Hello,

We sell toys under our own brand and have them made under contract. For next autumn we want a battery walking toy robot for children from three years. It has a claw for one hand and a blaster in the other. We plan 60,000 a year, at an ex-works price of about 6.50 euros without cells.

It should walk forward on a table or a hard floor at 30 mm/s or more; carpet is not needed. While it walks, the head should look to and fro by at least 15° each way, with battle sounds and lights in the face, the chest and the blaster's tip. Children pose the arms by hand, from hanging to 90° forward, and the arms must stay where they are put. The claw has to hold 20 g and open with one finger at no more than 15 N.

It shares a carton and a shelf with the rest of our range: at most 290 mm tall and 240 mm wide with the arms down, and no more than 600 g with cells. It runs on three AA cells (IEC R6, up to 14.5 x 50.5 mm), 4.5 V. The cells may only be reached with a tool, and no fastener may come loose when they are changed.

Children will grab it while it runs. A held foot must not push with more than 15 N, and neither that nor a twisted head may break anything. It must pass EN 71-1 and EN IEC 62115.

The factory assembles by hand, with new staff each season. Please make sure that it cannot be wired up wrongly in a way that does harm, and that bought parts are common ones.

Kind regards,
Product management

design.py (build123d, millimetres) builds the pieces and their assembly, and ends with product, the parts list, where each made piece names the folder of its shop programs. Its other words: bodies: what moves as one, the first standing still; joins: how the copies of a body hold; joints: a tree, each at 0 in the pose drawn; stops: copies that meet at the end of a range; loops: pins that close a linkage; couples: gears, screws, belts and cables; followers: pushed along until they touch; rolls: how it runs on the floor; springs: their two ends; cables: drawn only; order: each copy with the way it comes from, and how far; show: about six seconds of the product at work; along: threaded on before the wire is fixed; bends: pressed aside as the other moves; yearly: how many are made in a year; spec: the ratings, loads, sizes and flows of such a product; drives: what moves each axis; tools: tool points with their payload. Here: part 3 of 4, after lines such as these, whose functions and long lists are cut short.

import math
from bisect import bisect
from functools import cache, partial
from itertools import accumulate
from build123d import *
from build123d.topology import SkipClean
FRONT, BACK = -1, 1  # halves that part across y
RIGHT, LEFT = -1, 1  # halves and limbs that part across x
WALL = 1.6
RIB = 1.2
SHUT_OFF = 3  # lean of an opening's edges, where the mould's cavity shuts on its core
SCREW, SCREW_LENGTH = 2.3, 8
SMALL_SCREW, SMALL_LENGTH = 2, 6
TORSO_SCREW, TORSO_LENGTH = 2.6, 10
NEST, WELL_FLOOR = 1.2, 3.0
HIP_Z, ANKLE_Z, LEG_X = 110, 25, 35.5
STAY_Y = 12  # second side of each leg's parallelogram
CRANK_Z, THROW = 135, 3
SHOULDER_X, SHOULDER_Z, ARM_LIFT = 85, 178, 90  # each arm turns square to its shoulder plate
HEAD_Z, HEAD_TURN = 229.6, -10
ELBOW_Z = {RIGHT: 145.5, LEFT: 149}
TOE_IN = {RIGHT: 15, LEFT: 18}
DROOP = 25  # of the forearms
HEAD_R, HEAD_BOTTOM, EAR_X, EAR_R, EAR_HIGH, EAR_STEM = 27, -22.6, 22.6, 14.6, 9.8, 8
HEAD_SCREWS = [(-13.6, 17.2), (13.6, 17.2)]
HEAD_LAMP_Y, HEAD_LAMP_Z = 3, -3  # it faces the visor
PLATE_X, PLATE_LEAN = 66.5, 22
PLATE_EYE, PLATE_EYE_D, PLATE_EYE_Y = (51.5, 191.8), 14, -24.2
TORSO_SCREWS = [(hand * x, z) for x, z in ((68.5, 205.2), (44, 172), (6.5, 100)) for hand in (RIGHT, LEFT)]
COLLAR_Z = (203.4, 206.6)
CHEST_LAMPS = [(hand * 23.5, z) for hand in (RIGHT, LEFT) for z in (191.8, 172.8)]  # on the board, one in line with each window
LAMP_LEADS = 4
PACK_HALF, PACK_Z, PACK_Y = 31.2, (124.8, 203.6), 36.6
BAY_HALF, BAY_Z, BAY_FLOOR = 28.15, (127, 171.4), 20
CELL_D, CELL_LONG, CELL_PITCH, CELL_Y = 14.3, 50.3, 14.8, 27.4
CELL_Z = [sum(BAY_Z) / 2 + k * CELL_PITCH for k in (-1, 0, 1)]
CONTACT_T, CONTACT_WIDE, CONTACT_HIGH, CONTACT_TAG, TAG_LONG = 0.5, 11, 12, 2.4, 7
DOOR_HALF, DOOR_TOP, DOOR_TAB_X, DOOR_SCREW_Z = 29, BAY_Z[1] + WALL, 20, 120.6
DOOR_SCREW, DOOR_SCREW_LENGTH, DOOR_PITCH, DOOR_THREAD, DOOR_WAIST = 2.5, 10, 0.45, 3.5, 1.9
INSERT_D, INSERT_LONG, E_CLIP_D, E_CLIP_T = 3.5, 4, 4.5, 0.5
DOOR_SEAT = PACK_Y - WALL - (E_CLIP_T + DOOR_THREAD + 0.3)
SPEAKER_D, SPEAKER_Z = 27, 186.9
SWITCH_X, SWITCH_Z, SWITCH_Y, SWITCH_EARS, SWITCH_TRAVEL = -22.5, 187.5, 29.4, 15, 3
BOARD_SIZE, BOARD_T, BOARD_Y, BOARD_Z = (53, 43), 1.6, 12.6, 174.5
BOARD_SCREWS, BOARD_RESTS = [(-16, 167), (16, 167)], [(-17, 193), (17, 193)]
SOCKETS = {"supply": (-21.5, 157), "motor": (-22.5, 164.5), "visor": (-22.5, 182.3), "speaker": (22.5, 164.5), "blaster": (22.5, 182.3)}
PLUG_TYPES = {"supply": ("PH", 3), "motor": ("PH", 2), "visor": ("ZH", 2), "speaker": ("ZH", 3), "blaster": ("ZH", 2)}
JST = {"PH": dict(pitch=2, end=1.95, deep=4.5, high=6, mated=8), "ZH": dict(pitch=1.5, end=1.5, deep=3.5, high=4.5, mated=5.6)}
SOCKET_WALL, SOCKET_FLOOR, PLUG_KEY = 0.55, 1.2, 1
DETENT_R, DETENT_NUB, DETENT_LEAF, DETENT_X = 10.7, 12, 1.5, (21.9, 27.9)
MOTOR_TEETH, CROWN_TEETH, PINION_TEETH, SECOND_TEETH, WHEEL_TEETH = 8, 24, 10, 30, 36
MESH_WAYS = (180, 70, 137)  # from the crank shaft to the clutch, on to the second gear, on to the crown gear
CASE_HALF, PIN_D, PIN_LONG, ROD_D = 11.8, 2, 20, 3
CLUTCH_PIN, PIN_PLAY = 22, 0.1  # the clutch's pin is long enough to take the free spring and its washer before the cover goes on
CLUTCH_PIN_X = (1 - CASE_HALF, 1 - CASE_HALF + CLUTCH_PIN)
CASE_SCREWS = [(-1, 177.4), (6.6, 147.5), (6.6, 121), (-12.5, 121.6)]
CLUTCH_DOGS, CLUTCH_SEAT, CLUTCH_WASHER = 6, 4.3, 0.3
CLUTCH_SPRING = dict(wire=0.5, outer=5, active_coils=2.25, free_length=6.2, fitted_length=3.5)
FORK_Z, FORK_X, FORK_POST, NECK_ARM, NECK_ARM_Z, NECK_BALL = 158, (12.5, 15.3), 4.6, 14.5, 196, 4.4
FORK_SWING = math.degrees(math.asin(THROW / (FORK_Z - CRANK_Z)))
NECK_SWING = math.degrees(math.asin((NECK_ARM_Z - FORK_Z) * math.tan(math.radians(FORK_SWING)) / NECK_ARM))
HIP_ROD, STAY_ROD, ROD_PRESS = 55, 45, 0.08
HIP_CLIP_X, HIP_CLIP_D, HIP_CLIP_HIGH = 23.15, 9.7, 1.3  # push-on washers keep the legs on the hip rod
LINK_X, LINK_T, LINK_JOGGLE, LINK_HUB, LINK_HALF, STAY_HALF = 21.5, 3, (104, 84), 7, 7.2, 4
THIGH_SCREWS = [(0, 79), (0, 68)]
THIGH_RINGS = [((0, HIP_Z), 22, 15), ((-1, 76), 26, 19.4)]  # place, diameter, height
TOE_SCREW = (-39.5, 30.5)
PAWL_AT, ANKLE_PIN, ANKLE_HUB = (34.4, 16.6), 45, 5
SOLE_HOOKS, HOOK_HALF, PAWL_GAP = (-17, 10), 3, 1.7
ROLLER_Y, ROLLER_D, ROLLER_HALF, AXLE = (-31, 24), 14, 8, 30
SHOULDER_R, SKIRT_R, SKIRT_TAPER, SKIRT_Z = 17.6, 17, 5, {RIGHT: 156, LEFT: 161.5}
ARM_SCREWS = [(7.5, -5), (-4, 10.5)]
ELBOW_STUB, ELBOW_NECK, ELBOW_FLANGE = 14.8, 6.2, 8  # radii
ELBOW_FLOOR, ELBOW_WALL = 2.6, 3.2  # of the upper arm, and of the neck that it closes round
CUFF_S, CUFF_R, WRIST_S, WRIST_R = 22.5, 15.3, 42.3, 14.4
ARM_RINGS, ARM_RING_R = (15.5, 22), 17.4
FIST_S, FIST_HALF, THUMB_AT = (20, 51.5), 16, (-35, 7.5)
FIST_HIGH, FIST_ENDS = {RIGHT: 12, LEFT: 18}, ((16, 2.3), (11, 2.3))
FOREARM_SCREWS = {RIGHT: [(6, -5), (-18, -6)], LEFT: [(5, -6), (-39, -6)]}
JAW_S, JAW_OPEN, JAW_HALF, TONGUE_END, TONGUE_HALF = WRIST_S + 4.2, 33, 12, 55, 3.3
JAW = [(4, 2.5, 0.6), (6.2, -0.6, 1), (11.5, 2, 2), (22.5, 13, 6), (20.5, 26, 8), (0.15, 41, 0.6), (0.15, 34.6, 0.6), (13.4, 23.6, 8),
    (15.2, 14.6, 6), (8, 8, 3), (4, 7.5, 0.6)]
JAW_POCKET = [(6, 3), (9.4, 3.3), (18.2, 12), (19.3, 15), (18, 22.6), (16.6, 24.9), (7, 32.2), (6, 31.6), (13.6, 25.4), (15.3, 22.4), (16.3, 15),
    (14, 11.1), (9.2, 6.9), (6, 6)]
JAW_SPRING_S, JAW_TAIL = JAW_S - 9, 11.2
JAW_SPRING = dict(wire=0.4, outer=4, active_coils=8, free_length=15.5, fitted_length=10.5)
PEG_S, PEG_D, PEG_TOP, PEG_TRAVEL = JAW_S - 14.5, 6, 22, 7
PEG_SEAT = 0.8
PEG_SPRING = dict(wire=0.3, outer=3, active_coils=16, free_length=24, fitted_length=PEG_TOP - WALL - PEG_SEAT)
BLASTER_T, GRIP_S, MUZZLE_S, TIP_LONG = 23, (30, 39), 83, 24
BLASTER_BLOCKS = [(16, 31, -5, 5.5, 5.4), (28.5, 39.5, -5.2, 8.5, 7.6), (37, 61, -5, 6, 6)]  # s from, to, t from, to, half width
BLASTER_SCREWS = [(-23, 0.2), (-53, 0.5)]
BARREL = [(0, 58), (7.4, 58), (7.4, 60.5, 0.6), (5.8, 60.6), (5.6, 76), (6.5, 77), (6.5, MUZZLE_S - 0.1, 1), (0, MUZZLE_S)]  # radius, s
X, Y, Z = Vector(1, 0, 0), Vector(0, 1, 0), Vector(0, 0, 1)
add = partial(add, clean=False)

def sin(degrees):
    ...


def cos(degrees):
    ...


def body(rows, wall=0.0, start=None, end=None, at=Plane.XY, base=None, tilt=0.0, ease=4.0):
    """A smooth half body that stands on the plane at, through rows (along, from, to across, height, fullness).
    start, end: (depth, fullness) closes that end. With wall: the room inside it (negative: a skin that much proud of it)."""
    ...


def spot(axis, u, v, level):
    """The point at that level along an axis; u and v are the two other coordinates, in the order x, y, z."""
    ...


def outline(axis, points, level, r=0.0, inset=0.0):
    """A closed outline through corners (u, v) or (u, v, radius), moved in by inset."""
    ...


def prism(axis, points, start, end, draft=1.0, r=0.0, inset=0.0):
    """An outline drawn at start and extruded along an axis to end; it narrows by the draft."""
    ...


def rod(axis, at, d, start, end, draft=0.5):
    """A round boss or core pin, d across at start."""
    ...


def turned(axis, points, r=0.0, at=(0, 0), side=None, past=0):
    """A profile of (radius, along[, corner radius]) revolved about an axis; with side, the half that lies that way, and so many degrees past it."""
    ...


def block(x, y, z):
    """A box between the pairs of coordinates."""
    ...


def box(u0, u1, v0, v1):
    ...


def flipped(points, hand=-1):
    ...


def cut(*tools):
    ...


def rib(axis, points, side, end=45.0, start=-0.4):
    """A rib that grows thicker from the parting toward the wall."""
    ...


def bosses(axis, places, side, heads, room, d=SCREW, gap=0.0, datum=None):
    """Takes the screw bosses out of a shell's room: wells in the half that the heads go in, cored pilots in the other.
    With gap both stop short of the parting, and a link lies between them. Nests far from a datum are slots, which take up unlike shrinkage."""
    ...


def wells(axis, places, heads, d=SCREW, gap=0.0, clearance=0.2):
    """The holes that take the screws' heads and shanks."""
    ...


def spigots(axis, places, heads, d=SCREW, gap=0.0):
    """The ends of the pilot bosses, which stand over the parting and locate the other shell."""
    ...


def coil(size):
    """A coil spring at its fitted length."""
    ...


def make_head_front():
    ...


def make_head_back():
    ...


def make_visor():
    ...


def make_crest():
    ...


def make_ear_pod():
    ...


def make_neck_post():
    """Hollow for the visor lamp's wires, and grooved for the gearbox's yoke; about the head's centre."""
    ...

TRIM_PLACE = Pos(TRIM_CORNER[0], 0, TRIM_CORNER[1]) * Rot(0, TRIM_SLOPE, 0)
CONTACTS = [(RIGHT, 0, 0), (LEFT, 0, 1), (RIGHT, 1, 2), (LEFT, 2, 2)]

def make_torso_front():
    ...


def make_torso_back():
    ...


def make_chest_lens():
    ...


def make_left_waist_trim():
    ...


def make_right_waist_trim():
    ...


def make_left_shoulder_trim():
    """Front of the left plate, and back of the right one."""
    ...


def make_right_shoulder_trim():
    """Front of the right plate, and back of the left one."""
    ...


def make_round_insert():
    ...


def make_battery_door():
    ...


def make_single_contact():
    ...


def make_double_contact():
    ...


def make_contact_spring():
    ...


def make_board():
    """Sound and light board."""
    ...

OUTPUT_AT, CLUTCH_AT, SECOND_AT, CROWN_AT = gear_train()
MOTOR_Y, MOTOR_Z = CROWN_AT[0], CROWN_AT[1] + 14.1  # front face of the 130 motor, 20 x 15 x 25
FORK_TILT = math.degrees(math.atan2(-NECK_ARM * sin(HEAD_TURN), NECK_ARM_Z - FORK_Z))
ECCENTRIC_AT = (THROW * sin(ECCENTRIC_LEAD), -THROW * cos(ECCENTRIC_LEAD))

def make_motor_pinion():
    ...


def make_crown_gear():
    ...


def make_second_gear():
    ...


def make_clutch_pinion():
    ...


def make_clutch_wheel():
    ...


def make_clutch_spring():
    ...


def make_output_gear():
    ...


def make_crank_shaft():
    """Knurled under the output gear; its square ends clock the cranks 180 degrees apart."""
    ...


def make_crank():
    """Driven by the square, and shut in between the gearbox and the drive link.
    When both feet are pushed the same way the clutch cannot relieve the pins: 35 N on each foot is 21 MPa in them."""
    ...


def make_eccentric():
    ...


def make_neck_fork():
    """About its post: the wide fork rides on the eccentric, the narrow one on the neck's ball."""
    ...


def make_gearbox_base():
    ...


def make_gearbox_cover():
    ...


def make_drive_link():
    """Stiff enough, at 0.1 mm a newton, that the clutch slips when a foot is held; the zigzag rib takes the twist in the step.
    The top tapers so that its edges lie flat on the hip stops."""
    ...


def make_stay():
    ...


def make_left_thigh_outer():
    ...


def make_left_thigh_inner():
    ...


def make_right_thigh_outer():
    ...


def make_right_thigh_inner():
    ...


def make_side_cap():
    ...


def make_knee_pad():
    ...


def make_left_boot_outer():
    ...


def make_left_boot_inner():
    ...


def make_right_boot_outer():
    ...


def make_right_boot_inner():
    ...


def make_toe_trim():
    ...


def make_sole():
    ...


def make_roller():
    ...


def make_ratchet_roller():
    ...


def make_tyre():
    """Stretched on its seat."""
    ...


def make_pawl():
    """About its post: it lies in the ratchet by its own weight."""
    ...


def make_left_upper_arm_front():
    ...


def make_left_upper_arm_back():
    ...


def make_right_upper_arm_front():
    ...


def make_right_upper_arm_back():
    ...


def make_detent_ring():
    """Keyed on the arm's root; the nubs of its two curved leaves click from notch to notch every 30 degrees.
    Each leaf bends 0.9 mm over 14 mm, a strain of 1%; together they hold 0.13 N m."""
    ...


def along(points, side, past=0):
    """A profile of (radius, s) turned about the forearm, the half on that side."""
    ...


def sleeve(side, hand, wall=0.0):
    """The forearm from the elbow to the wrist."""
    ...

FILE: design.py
def elbow(side, hand, wall=0.0):
    """Adds the upright stub, levels the forearm off under the upper arm, and adds the grooved neck that this closes round."""
    top, past, upright = SKIRT_Z[hand] - ELBOW_Z[hand], 4 * bool(wall), Rot(-DROOP, 0, 0)
    add(upright * turned(Z, box(0, ELBOW_STUB - wall, -1, top + 1), side=X * side, past=past))
    cut(upright * prism(X, box(-25, 25, top - ELBOW_WALL * bool(wall), top + 12), -3 * side, 25 * side, -0.7))
    flange = top + ELBOW_FLOOR
    neck = [(0, top - 1), (ELBOW_NECK, top - 1), (ELBOW_NECK, flange + 0.16), (ELBOW_FLANGE, flange + 0.24), (ELBOW_FLANGE, flange + 2.2),
        (0, flange + 2.5)]
    add(upright * turned(Z, box(0, ELBOW_NECK - ELBOW_WALL, top - 5, top + 7) if wall else neck, side=X * side, past=past))
    if not wall:  # key
        add(upright * prism(X, box(-ELBOW_FLANGE + 0.3, 1 - ELBOW_NECK, top - 1, flange + 0.6), 0, side * 1.4, 0))


def fist(side, wall=0.0):
    half = body([(-s, -FIST_HALF, FIST_HALF, FIST_HIGH[side], 2.4) for s in FIST_S[::-1]], wall, *FIST_ENDS, at=Plane((0, 0, 0), x_dir=Y, z_dir=X),
        ease=2)
    return half if side == LEFT else half.mirror(Plane.YZ)


def grip(side, play=0.0):
    """The blaster's grip with the flange that the fist closes on, in the forearm's place."""
    back, front = -GRIP_S[0] + play, -GRIP_S[1] - play
    return [prism(X, box(front, back, 9, BLASTER_T), 0, side * (4 + play), SHUT_OFF),
        prism(X, box(front - 1.4, back + 1.4, 8.4 - play, 10 + play), 0, side * (5.4 + play), 1)]


FOREARM_HEADS = {RIGHT: LEFT, LEFT: RIGHT}  # screws go in from the side toward the body
PIN_T, HUB_T, FIXED_T = (-12, 8), (-3.4, 2), (-9.3, -5.6)  # levels of the jaws' pin and hubs
PIN_LEAD = 0.2
PEG_FLANGE, WEDGE, WEDGE_Y, TAIL_S = (9.2, 10.7), (-4.8, 1.25), (-5.3, -3.1), JAW_S - 20


@cache
def forearm_outside(side, hand):
    with BuildPart() as outside:
        add(sleeve(side, hand))
        elbow(side, hand)
        if hand == RIGHT:
            add(prism(X, [(5 - WRIST_S, 13.6), (-TONGUE_END, 12, 3), (-TONGUE_END, 7, 2), (-JAW_S - 3.4, HUB_T[1] + 0.3, 1),
                (5 - WRIST_S, HUB_T[1] + 0.3)], 0, side * TONGUE_HALF, 2))
            add(prism(X, [(5 - WRIST_S, -13.4), (-JAW_S - 3.4, -12.6, 1), (-JAW_S - 3.4, FIXED_T[0] - 0.1), (5 - WRIST_S, FIXED_T[0] - 0.1)], 0,
                side * TONGUE_HALF, 2))
        else:
            add([along([(0, s - 3.2), (ARM_RING_R, s - 3.1, 3), (ARM_RING_R, s + 3.1, 3), (0, s + 3.2)], side) for s in ARM_RINGS])
            add(fist(side))
            if side == RIGHT:  # thumb
                add(turned(X, [(0, -5), (5.2, -5), (5, -15, 3), (0, -15.2)], at=THUMB_AT))
            # Fingers
            add([prism(X, box(-FIST_S[1] - 3, 6.5 - FIST_S[1], t - 1.9, t + 1.9), 0, side * 20, 1, 1.7) & fist(side, -1.1)
                for t in (-7, -2.4, 2.2, 6.8)])
        if side == FOREARM_HEADS[hand]:
            wells(X, FOREARM_SCREWS[hand], side)
    return outside.part


@cache
def forearm_inside(side, hand):
    with BuildPart() as inside:
        add(sleeve(side, hand, WALL))
        elbow(side, hand, WALL)
        if hand == LEFT:
            add(fist(side, WALL))
            if side == RIGHT:
                add(turned(X, [(0, -3), (3.6, -3), (3.4, -13.4, 1.4), (0, -13.6)], at=THUMB_AT))
        bosses(X, FOREARM_SCREWS[hand], side, FOREARM_HEADS[hand], inside.part)
        if hand == LEFT:
            cut(rib(X, box(-GRIP_S[1] - 2.6, -GRIP_S[0] + 2.6, 10.1, 11.5), side, 25))
            add(grip(side, 0.1))
        else:  # the claw's pin, tails, spring and peg
            cut(rib(X, box(-PEG_S - 4.4, -PEG_S + 4.4, PEG_FLANGE[1] + 0.05, 20), side, 20))
            cut(rib(X, box(-TAIL_S - 2.2, -TAIL_S - 0.8, -16, FIXED_T[1] + 1.4), side, 20))
            cut(rib(X, box(WEDGE_Y[1] + 0.15 - PEG_S, 2.7 - PEG_S, PEG_SEAT - RIB, PEG_FLANGE[0] - PEG_TRAVEL), side, 20))
            add(rod(Z, (0, -PEG_S), PEG_SPRING["outer"] + 0.3, PEG_SEAT, PEG_SEAT + 3, 0))
            if side == LEFT:
                cut(rib(X, box(WEDGE_Y[0] + 0.4 - PEG_S, WEDGE_Y[1] + 0.2 - PEG_S, -5.6, 16), side, 20, 5.65))
            else:
                cut(rod(X, (-JAW_SPRING_S, 0), 5.4, -12, -20, -1), rod(X, (-JAW_SPRING_S, 0), 2.8, -10, -13, -3))
                add(prism(X, box(-WRIST_S - 2, 3 - WRIST_S, -2.55, HUB_T[1] + 0.6), 0, -8.2, SHUT_OFF))
            add(prism(X, box(-WRIST_S - 2, 3 - WRIST_S, FIXED_T[1] - 0.4, HUB_T[1] + 0.6), 0, side * 5.4, SHUT_OFF))
            add(prism(X, box(-WRIST_S - 2, 0.4 - TAIL_S, FIXED_T[0] - 0.07, FIXED_T[1] + 0.07), side * 3.1, 0, -SHUT_OFF))
            add([rod(Z, (0, -JAW_S), PIN_D + 0.05, -16, PIN_T[1] + 0.1, 0), rod(Z, (0, -PEG_S), PEG_D + 0.3, PEG_FLANGE[0], 20, 0)])
    return inside.part


def forearm_spigots(hand):
    return spigots(X, FOREARM_SCREWS[hand], FOREARM_HEADS[hand])


def forearm(side, hand):
    with BuildPart() as shell:
        add(forearm_outside(side, hand))
        cut(forearm_inside(side, hand))
        if side != FOREARM_HEADS[hand]:
            add(forearm_spigots(hand))
    return shell.part


def make_claw_forearm_outer():
    return forearm(RIGHT, RIGHT)


def make_claw_forearm_inner():
    return forearm(LEFT, RIGHT)


def make_fist_forearm_outer():
    return forearm(LEFT, LEFT)


def make_fist_forearm_inner():
    return forearm(RIGHT, LEFT)


def jaw_pocket(hand):
    """Cores the jaw out from below."""
    return prism(Z, [(hand * x, -s) for x, s in JAW_POCKET], -JAW_HALF - 1, JAW_HALF - 3.4, 0.6, 0.4, -0.15)


def jaw(hand):
    """A curved finger about its pin, ribbed by steps along its back."""
    for way in (-1, 1):
        for k in range(3):
            back = [(hand * (x - 0.5 * k * (1 < i < 5)), -s + 0.6 * k * (3 < i < 6), r) for i, (x, s, r) in enumerate(JAW)]
            add(prism(Z, back, way * k * JAW_HALF / 3, way * (k + 1) * JAW_HALF / 3, 12 if way * k == 2 else 1, inset=0.08 * k))
    cut(jaw_pocket(hand))


def make_moving_jaw():
    tail, web = JAW_TAIL, [(2.4, 0), (5.5, -2.6), (5.5, -7.2), (-0.6, -7, 2), (-2.4, -2)]
    with BuildPart() as finger:
        jaw(LEFT)
        add(prism(Z, [(-1.5, tail), (1.5, tail), (1.5, 5), *web, (-1.5, 3)], -2, HUB_T[1], 0))  # tail and web
        add(prism(Z, web, -2, HUB_T[0], 0.7))
        cut(block((0.1, 2), (5.5, tail + 1), (HUB_T[1] - 1.4, 3)) - rod(Y, (0.1, HUB_T[1] - 1.4), 2.8, 5, tail + 2, 0))
        add([rod(Z, (0, 0), 5.6, 0, level, 0.5) for level in HUB_T])
        add(rod(X, (JAW_S - JAW_SPRING_S, 0), 2.8, -1, -3, 6))
        cut(rod(Z, (0, 0), PIN_D + 0.15, -10, 10, 0))
    return finger.part


def fixed_tail(end, draft, long=JAW_S - TAIL_S):
    return prism(Z, [(-3, long, 0.8), (3, long, 0.8), (3, -3.2, 2), (0.6, -7, 2), (-5.8, -7.2), (-5.8, -1.6), (-3, 0.8)], FIXED_T[1], end, draft)


def make_fixed_jaw():
    with BuildPart() as finger:
        jaw(RIGHT)
        add([fixed_tail(FIXED_T[0], 0.7), fixed_tail(HUB_T[0] - 0.2, 0.7, 3.4)])
        cut(rod(Z, (0, 0), PIN_D - 0.03, -10, 10, 0))
    return finger.part


def make_jaw_pin():
    """Knurled where it is pressed into the fixed jaw; the moving jaw turns on its plain part."""
    with BuildPart() as pin:
        add(rod(Z, (0, 0), PIN_D, *PIN_T, 0))
        chamfer(pin.edges().filter_by(GeomType.CIRCLE), PIN_LEAD)
    return pin.part


def peg_core():
    return rod(Z, (0, 0), PEG_SPRING["outer"] + 0.5, PEG_FLANGE[0] - 1, PEG_TOP - WALL, 0.6)


def make_claw_peg():
    """Its wedge of 38 degrees pushes the moving jaw's tail aside; its own spring brings it back."""
    (low, high), (front, back) = PEG_FLANGE, WEDGE_Y
    with BuildPart() as peg:
        add(turned(Z, [(0, high), (PEG_D / 2, high), (PEG_D / 2 - 0.12, PEG_TOP, 0.7), (0, PEG_TOP)]))
        add(prism(Z, box(WEDGE[0] - 0.25, 5.5, front, 3.6), low, high, 0))  # flange and wedge
        ramp = [outline(Z, [(5.5 - lean, front + lean), (5.5 - lean, back - lean), (nose, back - lean, 0.95), (nose, front + lean, 0.95)], level)
            for nose, level, lean in ((WEDGE[0], low, 0), (WEDGE[1], 1.5, 0.1))]
        loft([Face(Wire(edges)) for edges in ramp], ruled=True)
        cut(peg_core())
    return peg.part


def make_peg_spring():
    return coil(PEG_SPRING)


def make_claw_spring():
    return coil(JAW_SPRING)


TIP_COLLAR = (MUZZLE_S - 3.4, MUZZLE_S - 2)
GUN_LAMP_S = 74


@cache
def blaster_outside(side):
    """About the barrel, s as on the forearm."""
    with BuildPart() as outside:
        for s0, s1, t0, t1, half in BLASTER_BLOCKS:
            part = prism(X, box(-s1, -s0, t0, t1), 0, side * half, 1.5, 1.4)
            add(part.chamfer(0.9, None, part.faces().sort_by(Axis.X)[::side][-1].edges()))
        add(along(BARREL, side))
        add([along([(0, s - 0.7), (6.4, s - 0.6, 0.4), (6.4, s + 0.6, 0.4), (0, s + 0.7)], side) for s in (64, 67.5, 71, 74.5)])  # cooling rings
        # Top rail and sights
        add(prism(X, [(-17, 4), (-17, 7, 0.5), (-30, 7.4), (-30.5, 10, 0.5), (-38, 10, 0.5), (-39.5, 8.2), (-58, 8.2, 0.5), (-61, 7), (-77, 7),
            (-78.5, 9, 0.4), (-81.5, 9, 0.4), (-82, 4)], 0, side * 1.9, 2))
        add([prism(X, box(-56, -41, t - 1.1, t + 1.1), side * 3, side * 7, 4, 1) for t in (3.3, -2.6)])  # side rails
        add([prism(X, box(-s - 0.7, -s + 0.7, 3, 6.4), 0, side * 4.4, 2) for s in (19, 22, 25, 28)])
        add(prism(X, box(-56.5, -41, 4, 7.1), 0, side * 4.4, 2, 0.5))
        add(prism(X, box(-36.5, -31.5, 5, 9.3), 0, side * 6, 2, 0.5))
        cut(prism(X, box(-34.8, -33.2, 8.65, 11), side * 3.2, side * 9, -2, 0.3))
        add(prism(X, box(-81.6, -77.8, 3, 7.2), 0, side * 4.2, 2, 0.5))  # pads beside the front sight
        add([g.moved(Pos(0, 0, -BLASTER_T)) for g in grip(side)])
        if side == RIGHT:
            wells(X, BLASTER_SCREWS, RIGHT, SMALL_SCREW)
    return outside.part


@cache
def blaster_inside(side):
    with BuildPart() as inside:
        add([prism(X, box(-s1, -s0, t0, t1), -side, side * (half - 1.4), 1.5, 0.4, 1.3) for s0, s1, t0, t1, half in BLASTER_BLOCKS[1:2]])
        add([prism(X, box(-60, -17.4, -3.6, 4.2), -side, side * 4.1, 1.5, 0.4)])
        add(along([(0, 58), (4, 58), (4, GUN_LAMP_S - 1.4), (1.65, GUN_LAMP_S - 1.3), (1.65, GUN_LAMP_S - 0.05), (2.05, GUN_LAMP_S - 0.05),
            (2.05, GUN_LAMP_S + 1.05), (1.58, GUN_LAMP_S + 1.05), (1.58, GUN_LAMP_S + 2.4), (3.6, GUN_LAMP_S + 2.5),
                   (3.6, TIP_COLLAR[0] - 0.05), (5.35, TIP_COLLAR[0] - 0.05), (5.35, TIP_COLLAR[1] + 0.05), (4.3, TIP_COLLAR[1] + 0.05),
                   (4.3, MUZZLE_S + 1), (0, MUZZLE_S + 2)], side, 10))
        add(prism(X, box(-GRIP_S[1] + 1.5, -GRIP_S[0] - 1.5, 7 - BLASTER_T, 0), -side, side * 2.4, 1))
        bosses(X, BLASTER_SCREWS, side, RIGHT, inside.part, SMALL_SCREW)
        if side == RIGHT:
            cut(*(rib(X, box(y - 2.2, y + 2.2, t + way * 2.6, t + way * 6), side, 8) for y, t in BLASTER_SCREWS for way in (-1, 1)))
    return inside.part

def blaster_spigots():
    return spigots(X, BLASTER_SCREWS, RIGHT, SMALL_SCREW)


def make_blaster_left_half():
    with BuildPart() as shell:
        add(blaster_outside(LEFT))
        cut(blaster_inside(LEFT))
        add(blaster_spigots())
    return shell.part


def make_blaster_right_half():
    with BuildPart() as shell:
        add(blaster_outside(RIGHT))
        cut(blaster_inside(RIGHT))
    return shell.part


def tip_bore():
    return rod(Z, (0, 0), 6.1, TIP_COLLAR[0] - MUZZLE_S - 13, TIP_LONG - 1.8, 0.6)


def make_blaster_tip():
    back, front = (s - MUZZLE_S for s in TIP_COLLAR)
    with BuildPart() as tip:
        add(turned(Z, [(0, back), (5.1, back), (5.1, front), (4.25, front), (4.25, 0.2), (5.2, 0.3, 0.3), (5.2, 2, 0.6), (4.3, 3.2, 1), (4.1, 9), (4.5, 16), (4.9, 16.5),
            (4.9, TIP_LONG, 1.2), (0, TIP_LONG + 0.2)]))
        add([turned(Z, [(0, z - 0.6), (4.8, z - 0.55, 0.45), (4.8, z + 0.55, 0.45), (0, z + 0.6)]) for z in (11, 13, 15)])
        cut(tip_bore())
    return tip.part


# ---------------------------------------------------------------- bought parts
def make_screw(d, length):
    """Pan-head tapping screw with a cross recess."""
    with BuildPart() as screw:
        add(turned(Z, [(0, -length), (0.1 * d, -length), (d / 2, 0.8 * d - length), (d / 2, 0), (0.95 * d, 0), (0.95 * d, 0.48 * d),
            (0.64 * d, 0.83 * d), (0, 0.83 * d)]))
        cut(*(block((-u * d, u * d), (-v * d, v * d), (0.45 * d, d)) for u, v in ((0.45, 0.11), (0.11, 0.45))))
    return screw.part


def make_door_screw():
    """Captive pan-head screw: threaded at the tip only, and waisted to the core above."""
    radius, tip, neck = DOOR_SCREW / 2, -DOOR_SCREW_LENGTH, DOOR_THREAD - DOOR_SCREW_LENGTH
    with BuildPart() as screw:
        add(turned(Z, [(0, tip), (radius - 0.3, tip), (radius, tip + 0.3), (radius, neck), (DOOR_WAIST / 2, neck), (DOOR_WAIST / 2, 0), (2.5, 0),
            (2.5, 0.9), (1.5, 2.1), (0, 2.1)]))
        cut(*(block((-u, u), (-v, v), (1, 2.5)) for u, v in ((1.2, 0.3), (0.3, 1.2))))
    return screw.part


def make_insert():
    """Brass heat-set insert."""
    with BuildPart() as insert:
        with BuildSketch():
            Circle(INSERT_D / 2)
            Circle(DOOR_SCREW / 2, mode=Mode.SUBTRACT)
        extrude(amount=-INSERT_LONG)
    return insert.part


def make_e_clip():
    """DIN 6799"""
    with BuildPart() as clip:
        with BuildSketch():
            Circle(E_CLIP_D / 2)
            Circle(DOOR_WAIST / 2, mode=Mode.SUBTRACT)
            Rectangle(E_CLIP_D, 0.85 * DOOR_WAIST, align=(Align.MIN, Align.CENTER), mode=Mode.SUBTRACT)
        extrude(amount=E_CLIP_T)
    return clip.part


def make_hip_clip():
    """Push-on washer of spring steel; its cone bites on the rod. The slits between its teeth are left out"""
    grip, rim, thick = ROD_D / 2 - 0.03, HIP_CLIP_D / 2, 0.2
    with BuildPart() as clip:
        add(turned(Z, [(rim, 0), (rim, thick), (rim - 1.5, thick), (grip, HIP_CLIP_HIGH), (grip, HIP_CLIP_HIGH - 0.25), (rim - 1.55, 0)]))
    return clip.part


def pin_span(series, ways):
    """From a socket's first pin to its last."""
    return (ways - 1) * JST[series]["pitch"]


def socket_size(series, ways):
    size = JST[series]
    return pin_span(series, ways) + 2 * size["end"], size["deep"], size["high"]


def make_socket(series="PH", ways=2):
    """JST PH or ZH, upright; one wall has the slot for the plug's key. Its pins are left out"""
    wide, deep, high = socket_size(series, ways)
    with BuildPart() as socket:
        Box(wide, deep, high, align=(Align.CENTER, Align.CENTER, Align.MIN))
        with BuildSketch(Plane.XY.offset(SOCKET_FLOOR)):
            Rectangle(wide - 2 * SOCKET_WALL, deep - 2 * SOCKET_WALL)
            Rectangle(PLUG_KEY + 0.2, deep, align=(Align.CENTER, Align.MIN))
        extrude(amount=high, mode=Mode.SUBTRACT)
    return socket.part


def make_plug(series="PH", ways=2):
    """JST PHR or ZHR, as it sits in its socket."""
    (wide, deep, _), top = socket_size(series, ways), JST[series]["mated"]
    with BuildPart() as plug:
        with BuildSketch(Plane.XY.offset(SOCKET_FLOOR)):
            Rectangle(wide - 2 * SOCKET_WALL + 0.04, deep - 2 * SOCKET_WALL + 0.04)
            Rectangle(PLUG_KEY, deep / 2, align=(Align.CENTER, Align.MIN))
        extrude(amount=top - SOCKET_FLOOR)
        with BuildSketch(Plane.XY.offset(top)):
            Rectangle(wide - 0.1, deep)
        extrude(amount=-0.8)
    return plug.part


def make_dowel(d, length):
    """ISO 2338; the long ones are sold as plain model shafts of the same section"""
    with BuildPart() as dowel:
        Cylinder(d / 2, length, align=(Align.CENTER, Align.CENTER, Align.MIN))
        chamfer(dowel.edges().filter_by(GeomType.CIRCLE), d / 10)
    return dowel.part


def make_washer(bore_d, d, thick):
    """ISO 7089"""
    with BuildPart() as washer:
        with BuildSketch():
            Circle(d / 2)
            Circle(bore_d / 2, mode=Mode.SUBTRACT)
        extrude(amount=thick)
    return washer.part


def make_cell():
    """AA cell, IEC R6."""
    with BuildPart() as cell:
        add(turned(Z, [(0, 0), (6.75, 0), (CELL_D / 2, 0.5), (CELL_D / 2, 48.6), (6.75, 49.1), (2.55, 49.1), (2.55, CELL_LONG), (0, CELL_LONG)]))
    return cell.part


def make_lamp():
    """3 mm LED; its flange stands on z = 0."""
    with BuildPart() as lamp:
        add(turned(Z, [(0, 0), (1.9, 0), (1.9, 1), (1.5, 1), (1.5, 5.16, 1.45), (0, 5.16)]))
        add(block((-1.5, 1.5), (-0.25, 0.25), (-LAMP_LEADS, 0)))
    return lamp.part


def make_motor():
    """130 size; its shaft points along +z from the front face."""
    with BuildPart() as motor:
        with BuildSketch():
            Circle(10)
            Rectangle(20, 15, mode=Mode.INTERSECT)
        extrude(amount=-25)
        fillet(motor.edges().filter_by(Plane.XY), 0.6)
        add([rod(Z, (0, 0), 6, 0, 1.6, 0), rod(Z, (0, 0), 10, -25, -27, 0)])
        add([block((hand * 6.4, hand * 6.8), (-1, 1), (-25, -27.5)) for hand in (RIGHT, LEFT)])
        cut(rod(Z, (0, 0), 2.06, -24, 2, 0))
    return motor.part


def make_motor_shaft():
    with BuildPart() as shaft:
        add(rod(Z, (0, 0), 2, -23.95, 9.5, 0))
    return shaft.part


def make_speaker():
    """Mylar speaker; its rim lies on z = 0."""
    with BuildPart() as speaker:
        add(turned(Z, [(0, 1.2), (11.5, 0.4), (11.5, 0), (SPEAKER_D / 2, 0), (SPEAKER_D / 2, 2.2), (8, 3.4), (6.5, 3.4), (6.5, 5.6), (0, 5.6)]))
    return speaker.part


def make_switch():
    """Slide switch with screw ears; its face lies on z = 0 and its knob stands along +z."""
    with BuildPart() as switch:
        with BuildSketch():
            RectangleRounded(SWITCH_EARS + 4.6, 5.6, 1)
            with Locations((-SWITCH_EARS / 2, 0), (SWITCH_EARS / 2, 0)):
                Circle(1.05, mode=Mode.SUBTRACT)
        extrude(amount=-0.5)
        add([block((-5.2, 5.2), (-2.8, 2.8), (-5, 0)), *(block((x - 0.25, x + 0.25), (-0.7, 0.7), (-7.5, -5)) for x in (-3, 0, 3))])
        cut(block((-1.5 - SWITCH_TRAVEL / 2, 1.5 + SWITCH_TRAVEL / 2), (-1.55, 1.55), (-1, 0)),
            block((-2.4 - SWITCH_TRAVEL / 2, 2.4 + SWITCH_TRAVEL / 2), (-2.05, 2.05), (-3.05, -0.95)))
    return switch.part


def make_switch_knob():
    with BuildPart() as knob:
        add([block((-1.5, 1.5), (-1.5, 1.5), (-1, 9)), block((-2.3, 2.3), (-2, 2), (-3, -1))])
    return knob.part


# ---------------------------------------------------------------- places
def facing(at, way, x_dir=None):
    """A place whose z points that way."""
    return Location(Plane(at, x_dir=x_dir or (Y if abs(way.X) > 0.5 else X), z_dir=way))


def screwed(axis, places, heads, gap=0.0):
    return [facing(spot(axis, *at, heads * (gap + WELL_FLOOR)), axis * heads) for at in places]


def geared(at, turn=0.0):
    return Pos(0, *at) * Rot(turn, 0, 0)


def gear_turns():
    """How far clutch, second gear, crown gear and motor pinion are turned, so that each tooth lies in a gap."""
    turns, wheel = [], 0.0
    for way, count in zip(MESH_WAYS, (WHEEL_TEETH, WHEEL_TEETH, SECOND_TEETH)):
        wheel = way + 180 - (180 - (way - wheel) * count) / PINION_TEETH
        turns.append(wheel)
    return [*turns, (180 - (90 - wheel) * CROWN_TEETH) / MOTOR_TEETH]


CLUTCH_TURN, SECOND_TURN, CROWN_TURN, MOTOR_TURN = gear_turns()
HEAD = Pos(0, 0, HEAD_Z) * Rot(0, 0, HEAD_TURN)
LEG = {hand: Pos(hand * LEG_X, 0, 0) for hand in (LEFT, RIGHT)}
HANDED = {LEFT: Location(), RIGHT: Rot(0, 0, 180)}
SHOULDER = {hand: Pos(hand * SHOULDER_X, 0, SHOULDER_Z) for hand in (LEFT, RIGHT)}
FOREARM = {hand: Pos(hand * SHOULDER_X, 0, ELBOW_Z[hand]) * Rot(0, 0, -hand * TOE_IN[hand]) * Rot(DROOP, 0, 0) for hand in (LEFT, RIGHT)}
CLAW, BLASTER = FOREARM[RIGHT] * Pos(0, -JAW_S, 0), FOREARM[LEFT] * Pos(0, 0, BLASTER_T)
MOTOR = facing((0, MOTOR_Y, MOTOR_Z), -Z)
SWITCH = facing((SWITCH_X, SWITCH_Y, SWITCH_Z), Y, Z)
BOARD = facing((0, BOARD_Y, BOARD_Z), -Y)
SOCKET = {name: facing((x, BOARD_Y - BOARD_T, z), -Y) for name, (x, z) in SOCKETS.items()}
VISOR_LAMP = HEAD * facing((0, HEAD_LAMP_Y, HEAD_LAMP_Z), -Y)
MINUS_END = (RIGHT, LEFT, RIGHT)  # of the three cells, from the lowest
FEET = (LEFT, RIGHT)


def contact_place(hand, low, high):
    return Location(Plane((hand * BAY_HALF, BAY_FLOOR, (CELL_Z[low] + CELL_Z[high]) / 2), x_dir=Z * hand, z_dir=X * -hand))


if __name__ == "__main__":
    screw, small_screw, torso_screw = make_screw(SCREW, SCREW_LENGTH), make_screw(SMALL_SCREW, SMALL_LENGTH), make_screw(TORSO_SCREW, TORSO_LENGTH)
    left_trim, right_trim = make_left_shoulder_trim(), make_right_shoulder_trim()
    ear_pod, round_insert, side_cap, knee_pad, toe_trim = make_ear_pod(), make_round_insert(), make_side_cap(), make_knee_pad(), make_toe_trim()
    single, double, contact_spring, cell, lamp = make_single_contact(), make_double_contact(), make_contact_spring(), make_cell(), make_lamp()
    crank, drive_link, stay, detent_ring = make_crank(), make_drive_link(), make_stay(), make_detent_ring()
    sole, roller, ratchet_roller, tyre, pawl = make_sole(), make_roller(), make_ratchet_roller(), make_tyre(), make_pawl()
    pin, ankle_pin, axle = make_dowel(PIN_D, PIN_LONG), make_dowel(ROD_D, ANKLE_PIN), make_dowel(PIN_D, AXLE)
    lamp_socket, lamp_plug, hip_clip = make_socket(*PLUG_TYPES["visor"]), make_plug(*PLUG_TYPES["visor"]), make_hip_clip()
    assembly = Compound(children=[
        Location() * make_torso_front(),  # Torso front-1
        Location() * make_torso_back(),  # Torso back-1
        *[place * torso_screw for place in screwed(Y, TORSO_SCREWS, BACK)],  # Torso screw
        Location() * make_chest_lens(),  # Chest lens-1
        Location() * make_left_waist_trim(),  # Left waist trim-1
        Location() * make_right_waist_trim(),  # Right waist trim-1
        *[HANDED[hand] * TRIM_PLACE * left_trim for hand in FEET],  # Left shoulder trim
        *[HANDED[-hand] * TRIM_PLACE * right_trim for hand in FEET],  # Right shoulder trim
        *[facing((hand * PLATE_EYE[0], PLATE_EYE_Y, PLATE_EYE[1]), -Y) * round_insert for hand in FEET],  # Round insert
        *[facing((x, BOARD_Y - BOARD_T - LAMP_LEADS, z), -Y) * lamp for x, z in CHEST_LAMPS],  # Chest lamp
        Location() * make_battery_door(),  # Battery door-1
        facing((0, PACK_Y, DOOR_SCREW_Z), Y) * make_door_screw(),  # Door screw-1
        facing((0, PACK_Y - WALL - E_CLIP_T - 0.1, DOOR_SCREW_Z), Y, Z) * make_e_clip(),  # Door clip-1
        facing((0, DOOR_SEAT, DOOR_SCREW_Z), Y) * make_insert(),  # Door insert-1
        *[contact_place(*c) * single for c in CONTACTS if c[1] == c[2]],  # Single contact
        *[contact_place(*c) * double for c in CONTACTS if c[1] != c[2]],  # Double contact
        *[facing((hand * (BAY_HALF - CONTACT_T), CELL_Y, z), X * -hand) * contact_spring for hand, z in zip(MINUS_END, CELL_Z)],  # Contact spring
        *[facing((hand * (CELL_LONG + CONTACT_T - BAY_HALF), CELL_Y, z), X * -hand) * cell for hand, z in zip(MINUS_END, CELL_Z)],  # Cell
        facing((0, PACK_Y - WALL, SPEAKER_Z), -Y) * make_speaker(),  # Speaker-1
        SWITCH * make_switch(),  # Switch-1
        SWITCH * Pos(SWITCH_TRAVEL / 2, 0, 0) * make_switch_knob(),  # Switch knob-1
        *[SWITCH * facing((way * SWITCH_EARS / 2, 0, -0.5), -Z) * small_screw for way in (-1, 1)],  # Switch screw
        BOARD * make_board(),  # Board-1
        *[BOARD * Pos(x, z - BOARD_Z, BOARD_T) * small_screw for x, z in BOARD_SCREWS],  # Board screw
        SOCKET["motor"] * make_socket(*PLUG_TYPES["motor"]),  # Socket-1
        SOCKET["motor"] * make_plug(*PLUG_TYPES["motor"]),  # Plug-1
        SOCKET["supply"] * make_socket(*PLUG_TYPES["supply"]),  # PH3 socket-1
        SOCKET["supply"] * make_plug(*PLUG_TYPES["supply"]),  # PH3 plug-1
        SOCKET["speaker"] * make_socket(*PLUG_TYPES["speaker"]),  # ZH3 socket-1
        SOCKET["speaker"] * make_plug(*PLUG_TYPES["speaker"]),  # ZH3 plug-1
        *[SOCKET[name] * lamp_socket for name in ("visor", "blaster")],  # ZH2 socket
        *[SOCKET[name] * lamp_plug for name in ("visor", "blaster")],  # ZH2 plug
        Location() * make_gearbox_base(),  # Gearbox base-1
        Location() * make_gearbox_cover(),  # Gearbox cover-1
        *[place * screw for place in screwed(X, CASE_SCREWS, LEFT)],  # Gearbox screw
        MOTOR * make_motor(),  # Motor-1
        MOTOR * make_motor_shaft(),  # Motor shaft-1
        Pos(0, MOTOR_Y, MOTOR_Z - 9.5) * Rot(0, 0, 180 + MOTOR_TURN) * Rot(0, -90, 0) * Rot(-90, 0, 0) * make_motor_pinion(),  # Motor pinion-1
        *[facing((-PIN_LONG / 2, *at), X) * pin for at in (CROWN_AT, SECOND_AT)],  # Gear pin
        facing((CLUTCH_PIN_X[0], *CLUTCH_AT), X) * make_dowel(PIN_D, CLUTCH_PIN),  # Clutch pin-1
        geared(CROWN_AT, CROWN_TURN) * make_crown_gear(),  # Crown gear-1
        geared(SECOND_AT, SECOND_TURN) * make_second_gear(),  # Second gear-1
        geared(CLUTCH_AT, CLUTCH_TURN) * make_clutch_pinion(),  # Clutch pinion-1
        geared(CLUTCH_AT, CLUTCH_TURN) * make_clutch_wheel(),  # Clutch wheel-1
        facing((CLUTCH_SEAT, *CLUTCH_AT), X) * make_clutch_spring(),  # Clutch spring-1
        facing((CLUTCH_SEAT + CLUTCH_SPRING["fitted_length"], *CLUTCH_AT), X) * make_washer(2.2, 5, CLUTCH_WASHER),  # Clutch washer-1
        geared(OUTPUT_AT) * make_output_gear(),  # Output gear-1
        geared(OUTPUT_AT) * make_crank_shaft(),  # Crank shaft-1
        *[geared(OUTPUT_AT) * Rot(0, 90 - 90 * hand, 0) * crank for hand in FEET],  # Crank
        geared(OUTPUT_AT) * make_eccentric(),  # Eccentric-1
        geared((0, FORK_Z), FORK_TILT) * make_neck_fork(),  # Neck fork-1
        facing((FORK_X[1] + 0.2, 0, FORK_Z), X) * make_washer(3.2, 7, 0.5),  # Fork washer-1
        facing((FORK_X[1] + 0.7, 0, FORK_Z), X) * screw,  # Fork screw-1
        facing((-HIP_ROD / 2, 0, HIP_Z), X) * make_dowel(ROD_D, HIP_ROD),  # Hip rod-1
        facing((-STAY_ROD / 2, STAY_Y, HIP_Z), X) * make_dowel(ROD_D, STAY_ROD),  # Stay rod-1
        *[facing((hand * HIP_CLIP_X, 0, HIP_Z), X * hand) * hip_clip for hand in FEET],  # Hip clip
        HEAD * make_head_front(),  # Head front-1
        HEAD * make_head_back(),  # Head back-1
        *[HEAD * place * screw for place in screwed(Y, HEAD_SCREWS, BACK)],  # Head screw
        HEAD * make_visor(),  # Visor-1
        HEAD * make_crest(),  # Crest-1
        *[HEAD * facing((hand * (EAR_X + 0.06), 0, 0), X * hand) * ear_pod for hand in FEET],  # Ear pod
        HEAD * make_neck_post(),  # Neck post-1
        VISOR_LAMP * lamp,  # Visor lamp-1
        *[LEG[hand] * HANDED[hand] * drive_link for hand in FEET],  # Drive link
        *[LEG[hand] * Pos(0, STAY_Y, 0) * HANDED[hand] * stay for hand in FEET],  # Stay
        LEG[LEFT] * make_left_thigh_outer(),  # Left thigh outer-1
        LEG[LEFT] * make_left_thigh_inner(),  # Left thigh inner-1
        LEG[RIGHT] * make_right_thigh_outer(),  # Right thigh outer-1
        LEG[RIGHT] * make_right_thigh_inner(),  # Right thigh inner-1
        *[LEG[hand] * place * screw for hand in FEET for place in screwed(X, THIGH_SCREWS, -hand, LINK_T / 2)],  # Thigh screw
        *[LEG[hand] * knee_pad for hand in FEET],  # Knee pad
        *[LEG[hand] * facing((hand * high, *at), X * hand) * side_cap for hand in FEET for at, d, high in THIGH_RINGS],  # Side cap
        LEG[LEFT] * make_left_boot_outer(),  # Left boot outer-1
        LEG[LEFT] * make_left_boot_inner(),  # Left boot inner-1
        LEG[RIGHT] * make_right_boot_outer(),  # Right boot outer-1
        LEG[RIGHT] * make_right_boot_inner(),  # Right boot inner-1
        *[LEG[hand] * place * screw for hand in FEET for place in screwed(X, [TOE_SCREW], -hand) + screwed(X, [PAWL_AT], -hand, PAWL_GAP)],  # Boot screw
        *[LEG[hand] * toe_trim for hand in FEET],  # Toe trim
        *[LEG[hand] * sole for hand in FEET],  # Sole
        *[LEG[hand] * facing((-ANKLE_PIN / 2, y, ANKLE_Z), X) * ankle_pin for hand in FEET for y in (0, STAY_Y)],  # Ankle pin
        *[LEG[hand] * facing((-AXLE / 2, y, ROLLER_D / 2), X) * axle for hand in FEET for y in ROLLER_Y],  # Roller axle
        *[LEG[hand] * geared((ROLLER_Y[0], ROLLER_D / 2)) * roller for hand in FEET],  # Roller
        *[LEG[hand] * geared((ROLLER_Y[1], ROLLER_D / 2)) * ratchet_roller for hand in FEET],  # Ratchet roller
        *[LEG[hand] * geared((ROLLER_Y[1], ROLLER_D / 2)) * HANDED[end] * tyre for hand in FEET for end in FEET],  # Tyre
        *[LEG[hand] * geared(PAWL_AT) * pawl for hand in FEET],  # Pawl
        SHOULDER[LEFT] * make_left_upper_arm_front(),  # Left upper arm front-1
        SHOULDER[LEFT] * make_left_upper_arm_back(),  # Left upper arm back-1
        SHOULDER[RIGHT] * make_right_upper_arm_front(),  # Right upper arm front-1
        SHOULDER[RIGHT] * make_right_upper_arm_back(),  # Right upper arm back-1
        *[SHOULDER[hand] * place * screw for hand in FEET for place in screwed(Y, flipped(ARM_SCREWS, hand), BACK)],  # Upper arm screw
        *[SHOULDER[hand] * Rot(0, hand * PLATE_LEAN, 0) * Pos(-hand * sum(DETENT_X) / 2, 0, 0) * detent_ring for hand in FEET],  # Detent ring
        FOREARM[LEFT] * make_fist_forearm_outer(),  # Fist forearm outer-1
        FOREARM[LEFT] * make_fist_forearm_inner(),  # Fist forearm inner-1
        FOREARM[RIGHT] * make_claw_forearm_outer(),  # Claw forearm outer-1
        FOREARM[RIGHT] * make_claw_forearm_inner(),  # Claw forearm inner-1
        *[FOREARM[hand] * place * screw for hand in FEET for place in screwed(X, FOREARM_SCREWS[hand], FOREARM_HEADS[hand])],  # Forearm screw
        CLAW * make_moving_jaw(),  # Moving jaw-1
        CLAW * make_fixed_jaw(),  # Fixed jaw-1
        CLAW * make_jaw_pin(),  # Jaw pin-1
        FOREARM[RIGHT] * Pos(0, -PEG_S, 0) * make_claw_peg(),  # Claw peg-1
        FOREARM[RIGHT] * Pos(0, -PEG_S, PEG_SEAT) * make_peg_spring(),  # Peg spring-1
        FOREARM[RIGHT] * facing((-12, -JAW_SPRING_S, 0), X) * make_claw_spring(),  # Claw spring-1
        BLASTER * make_blaster_left_half(),  # Blaster left half-1
        BLASTER * make_blaster_right_half(),  # Blaster right half-1
        *[BLASTER * place * small_screw for place in screwed(X, BLASTER_SCREWS, RIGHT)],  # Blaster screw
        BLASTER * facing((0, -MUZZLE_S, 0), -Y) * make_blaster_tip(),  # Blaster tip-1
        BLASTER * facing((0, -GUN_LAMP_S, 0), -Y, Z) * lamp,  # Blaster lamp-1
    ])


# ---------------------------------------------------------------- product
WHITE, BLACK, BLUE, NATURAL = "#eceef4 plastic", "#141416 plastic", "#1f4fd0 translucent plastic", "#f1ecdc plastic"
MADE = {
    ("ABS", WHITE): ["Torso front", "Torso back", "Battery door", "Head front", "Head back", "Drive link", "Stay", "Fist forearm outer",
    "Fist forearm inner", "Claw forearm outer", "Claw forearm inner",
                     *(f"{hand} {part}" for hand in ("Left", "Right") for part in ("thigh outer", "thigh inner", "boot outer", "boot inner",
                         "upper arm front", "upper arm back"))],
    ("ABS", BLACK): ["Left waist trim", "Right waist trim", "Left shoulder trim", "Right shoulder trim", "Round insert", "Crest", "Ear pod",
    "Knee pad", "Side cap", "Toe trim", "Sole", "Gearbox base", "Gearbox cover", "Moving jaw", "Fixed jaw", "Blaster left half",
    "Blaster right half"],
    ("PS", BLUE): ["Visor", "Chest lens"],
    ("ABS", BLUE): ["Blaster tip"],  # the clear grade, MABS, which takes a knock
    ("acetal (POM)", NATURAL): ["Motor pinion", "Crown gear", "Second gear", "Clutch pinion", "Clutch wheel", "Output gear", "Crank", "Eccentric",
    "Neck fork", "Neck post", "Detent ring", "Roller", "Ratchet roller", "Pawl"],
    ("acetal (POM)", WHITE): ["Claw peg"],
    ("TPE", "black rubber"): ["Tyre"],
    ("steel DC01", "nickel"): ["Single contact", "Double contact"],
    ("spring steel", "steel"): ["Contact spring", "Clutch spring", "Claw spring", "Peg spring"],
    ("bolt steel 23MnB4", "zinc steel"): ["Crank shaft"],
    ("cold-heading steel C10C", "zinc steel"): ["Jaw pin"],
    ("FR4", "green"): ["Board"],
}
MOTOR_UNIT, SWITCH_UNIT = "130 brushed DC motor 4.5 V 0.3 A 7000 rpm, knurled shaft", "slide switch SS-12F15 SPDT 0.5 A 50 V"
pieces = {name: {"folder": name.lower().replace(" ", "_"), "material": material, "finish": finish} for (material, finish), names in MADE.items()
    for name in names}
pieces["Detent ring"]["flexible"] = True
pieces |= {f"{name} screw": {"bought": f"TAPPING {SCREW}x{SCREW_LENGTH}"}
    for name in ("Gearbox", "Fork", "Head", "Thigh", "Boot", "Upper arm", "Forearm")}
pieces |= {f"{name} screw": {"bought": f"TAPPING {SMALL_SCREW}x{SMALL_LENGTH}"} for name in ("Switch", "Board", "Blaster")}
pieces |= {f"{name} lamp": {"bought": "LED 3", "finish": "clear"} for name in ("Visor", "Chest", "Blaster")}
pieces |= {
    "Torso screw": {"bought": f"TAPPING {TORSO_SCREW}x{TORSO_LENGTH}"},
    "Door screw": {"bought": f"captive pan-head screw M{DOOR_SCREW} x {DOOR_SCREW_LENGTH}, waisted shank", "material": "steel", "finish": "zinc steel",
    "grams": 0.5, "threads": [{"male": True, "d": DOOR_SCREW, "pitch": DOOR_PITCH, "from": [0, 0, DOOR_THREAD - DOOR_SCREW_LENGTH],
    "to": [0, 0, -DOOR_SCREW_LENGTH]}]},
    "Door clip": {"bought": f"DIN6799 {DOOR_WAIST}"}, "Door insert": {"bought": f"INSERT M{DOOR_SCREW}x{INSERT_LONG}"},
    "Hip clip": {"bought": f"push-on retaining clip (Starlock) for a {ROD_D} mm shaft", "material": "spring steel", "finish": "blackened steel",
    "grams": 0.1},
    "Socket": {"bought": "JST B2B-PH-K socket, 2 pins, 2 A", "material": "PA6", "finish": NATURAL, "grams": 0.15},
    "Plug": {"bought": "JST PHR-2 keyed plug with crimp contacts, 2 A", "material": "PA6", "finish": NATURAL, "grams": 0.1},
    "PH3 socket": {"bought": "JST B3B-PH-K socket, 3 pins, 2 A", "material": "PA6", "finish": NATURAL, "grams": 0.2},
    "PH3 plug": {"bought": "JST PHR-3 keyed plug with crimp contacts, 2 A", "material": "PA6", "finish": NATURAL, "grams": 0.12},
    "ZH2 socket": {"bought": "JST B2B-ZR-3.4 socket, 2 pins, 1 A", "material": "PA6", "finish": NATURAL, "grams": 0.08},
    "ZH2 plug": {"bought": "JST ZHR-2 keyed plug with crimp contacts, 1 A", "material": "PA6", "finish": NATURAL, "grams": 0.05},
    "ZH3 socket": {"bought": "JST B3B-ZR-3.4 socket, 3 pins, 1 A", "material": "PA6", "finish": NATURAL, "grams": 0.1},
    "ZH3 plug": {"bought": "JST ZHR-3 keyed plug with crimp contacts, 1 A", "material": "PA6", "finish": NATURAL, "grams": 0.06},
    "Clutch pin": {"bought": f"ISO2338 {PIN_D}x{CLUTCH_PIN}"},
    "Gear pin": {"bought": f"ISO2338 {PIN_D}x{PIN_LONG}"}, "Roller axle": {"bought": f"ISO2338 {PIN_D}x{AXLE}"},
    "Hip rod": {"bought": f"ISO2338 {ROD_D}x{HIP_ROD}"}, "Stay rod": {"bought": f"ISO2338 {ROD_D}x{STAY_ROD}"},
    "Ankle pin": {"bought": f"ISO2338 {ROD_D}x{ANKLE_PIN}"},
    "Clutch washer": {"bought": "ISO7089 M2"}, "Fork washer": {"bought": "ISO7089 M3"}, "Cell": {"bought": "CELL AA"},
    "Motor": {"bought": MOTOR_UNIT, "material": "steel", "finish": "zinc steel", "grams": 16.2},
    "Motor shaft": {"bought": MOTOR_UNIT, "material": "steel", "finish": "steel", "grams": 0.8},
    "Speaker": {"bought": "speaker 27 mm 8 ohm 0.25 W", "material": "steel", "finish": "zinc steel", "grams": 5},
    "Switch": {"bought": SWITCH_UNIT, "material": "steel", "finish": "nickel", "grams": 0.8},
    "Switch knob": {"bought": SWITCH_UNIT, "material": "acetal (POM)", "finish": BLACK, "grams": 0.2},
}


def copies(name, *numbers):
    return [f"{name}-{k}" for k in numbers or (1,)]


def one(*names):
    return [f"{name}-1" for name in names]


def at(place, x=0.0, y=0.0, z=0.0):
    return [round(v, 4) for v in (place * Pos(x, y, z)).position]


def way(place, x, y, z):
    return [round(b - a, 5) for a, b in zip(place.position, (place * Pos(x, y, z)).position)]


def put(names, direction=None, travel=30, **more):
    return {"put": [names] if isinstance(names, str) else names, **({"from": list(direction), "travel": travel} if direction else {}), **more}


def group(name, *steps):
    return {"group": name, "steps": list(steps)}


def hinge(name, on, moves, point, axis=(1, 0, 0), **more):
    return {"name": name, "type": "hinge", "on": on, "moves": moves, "at": list(point), "axis": list(axis), **more}


SIDES = [(LEFT, "left", "Left", 1), (RIGHT, "right", "Right", 2)]
FORK_LINE = [0, -sin(FORK_TILT), cos(FORK_TILT)]
PLUGS = {"supply": "PH3 plug-1", "motor": "Plug-1", "visor": "ZH2 plug-1", "speaker": "ZH3 plug-1", "blaster": "ZH2 plug-2"}
SOCKET_OF = {name: plug.replace("Plug", "Socket").replace("plug", "socket") for name, plug in PLUGS.items()}
ON_BOARD = [*SOCKET_OF.values()] + copies("Chest lamp", *range(1, len(CHEST_LAMPS) + 1))
UP, DOWN, AHEAD, BEHIND, LEFTWARD, RIGHTWARD = (0, 0, 1), (0, 0, -1), (0, -1, 0), (0, 1, 0), (1, 0, 0), (-1, 0, 0)

bodies = {
    "torso": one("Torso front", "Torso back"),
    "crank": one("Output gear", "Crank shaft", "Eccentric") + copies("Crank", 1, 2),
    "clutch": one("Clutch pinion", "Clutch wheel", "Clutch spring", "Clutch washer"),  # one body, though the wheel slips on the pinion when a leg is held
    "second gear": one("Second gear"), "crown gear": one("Crown gear"), "rotor": one("Motor shaft", "Motor pinion"), "neck fork": one("Neck fork"),
    "head": one("Head front", "Head back", "Visor", "Crest", "Neck post", "Visor lamp") + copies("Head screw", 1, 2) + copies("Ear pod", 1, 2),
    "left arm": one("Left upper arm front", "Left upper arm back", "Detent ring", "Fist forearm outer", "Fist forearm inner", "Blaster left half",
    "Blaster right half", "Blaster tip", "Blaster lamp") + copies("Upper arm screw", 1, 2) + copies("Forearm screw", 1, 2) + copies("Blaster screw",
    1, 2),
    "right arm": one("Right upper arm front", "Right upper arm back", "Claw forearm outer", "Claw forearm inner", "Fixed jaw", "Jaw pin",
    "Claw spring", "Peg spring") + copies("Detent ring", 2) + copies("Upper arm screw", 3, 4) + copies("Forearm screw", 3, 4),
    "jaw": one("Moving jaw"), "peg": one("Claw peg"), "switch knob": one("Switch knob"),
}
joints = [
    hinge("crank", "torso", "crank", (0, *OUTPUT_AT)), hinge("clutch", "torso", "clutch", (0, *CLUTCH_AT)),
    hinge("second gear", "torso", "second gear", (0, *SECOND_AT)),
    hinge("crown gear", "torso", "crown gear", (0, *CROWN_AT)), hinge("rotor", "torso", "rotor", (0, MOTOR_Y, MOTOR_Z), UP),
    hinge("neck fork", "torso", "neck fork", (sum(FORK_X) / 2, 0, FORK_Z), range=[-FORK_SWING - FORK_TILT, FORK_SWING - FORK_TILT]),
    hinge("neck", "torso", "head", (0, 0, COLLAR_Z[1]), UP, range=[-NECK_SWING - HEAD_TURN, NECK_SWING - HEAD_TURN]),
    {"name": "peg", "type": "slide", "on": "right arm", "moves": "peg", "at": at(FOREARM[RIGHT], 0, -PEG_S, PEG_TOP), "axis": way(CLAW, 0, 0, -1),
    "range": [0, PEG_TRAVEL]},
    hinge("jaw", "right arm", "jaw", at(CLAW), way(CLAW, 0, 0, 1), range=[0, JAW_OPEN]),  # the peg opens it by 29 degrees; pulled further, its heel meets the wrist
    {"name": "switch", "type": "slide", "on": "torso", "moves": "switch knob", "at": at(SWITCH), "axis": list(DOWN), "range": [0, SWITCH_TRAVEL],
    "holds_by": one("Switch", "Switch knob")},
]
loops = [
    {"between": ["neck fork", "crank"], "type": "slot", "at": [sum(FORK_X) / 2, ECCENTRIC_AT[0], CRANK_Z + ECCENTRIC_AT[1]], "axis": list(LEFTWARD),
    "along": FORK_LINE},
]
followers = [{"joint": "neck", "between": one("Neck post", "Neck fork"), "pushed": True},
    {"joint": "jaw", "between": one("Moving jaw", "Claw peg"), "toward": -1}]
stops = [{"joint": "peg", "at": end, "between": one("Claw peg", "Claw forearm inner")} for end in (0, PEG_TRAVEL)]
stops.append({"joint": "jaw", "at": JAW_OPEN, "between": one("Moving jaw", "Claw forearm inner")})
stops += [{"joint": "neck", "at": end * NECK_SWING - HEAD_TURN, "between": one("Neck post", shell)}
    for end, shell in ((-1, "Torso front"), (1, "Torso back"))]
joins = [[*one("Chest lens", "Torso front"), "glue"], [*one("Left waist trim", "Torso front"), "glue"],
    [*one("Right waist trim", "Torso front"), "glue"], [*one("Speaker", "Torso back"), "glue"],
         [*one("Visor", "Head front"), "glue"], [*one("Crest", "Head front"), "glue"], [*one("Motor pinion", "Motor shaft"), "press"],
         [*one("Output gear", "Crank shaft"), "press"],
         [*one("Visor lamp", "Head back"), "glue"], [*one("Jaw pin", "Fixed jaw"), "press"],
         [*one("Door insert", "Torso back"), "press"], [*one("Door clip", "Door screw"), "snap"],
         *([*one(f"{name} rod", f"Gearbox {half}"), "press"] for name in ("Hip", "Stay") for half in ("base", "cover")),
         *([part, "Board-1", "solder"] for part in ON_BOARD), *([PLUGS[name], SOCKET_OF[name], "press"] for name in SOCKETS),
         *([f"{kind} contact-{k}", "Torso back-1", "press"] for kind in ("Single", "Double") for k in (1, 2)),
         *([f"Contact spring-{k + 1}", plate, "solder"] for k, plate in enumerate(("Single contact-1", "Double contact-1", "Double contact-2")))]
wheels, legs = [], []
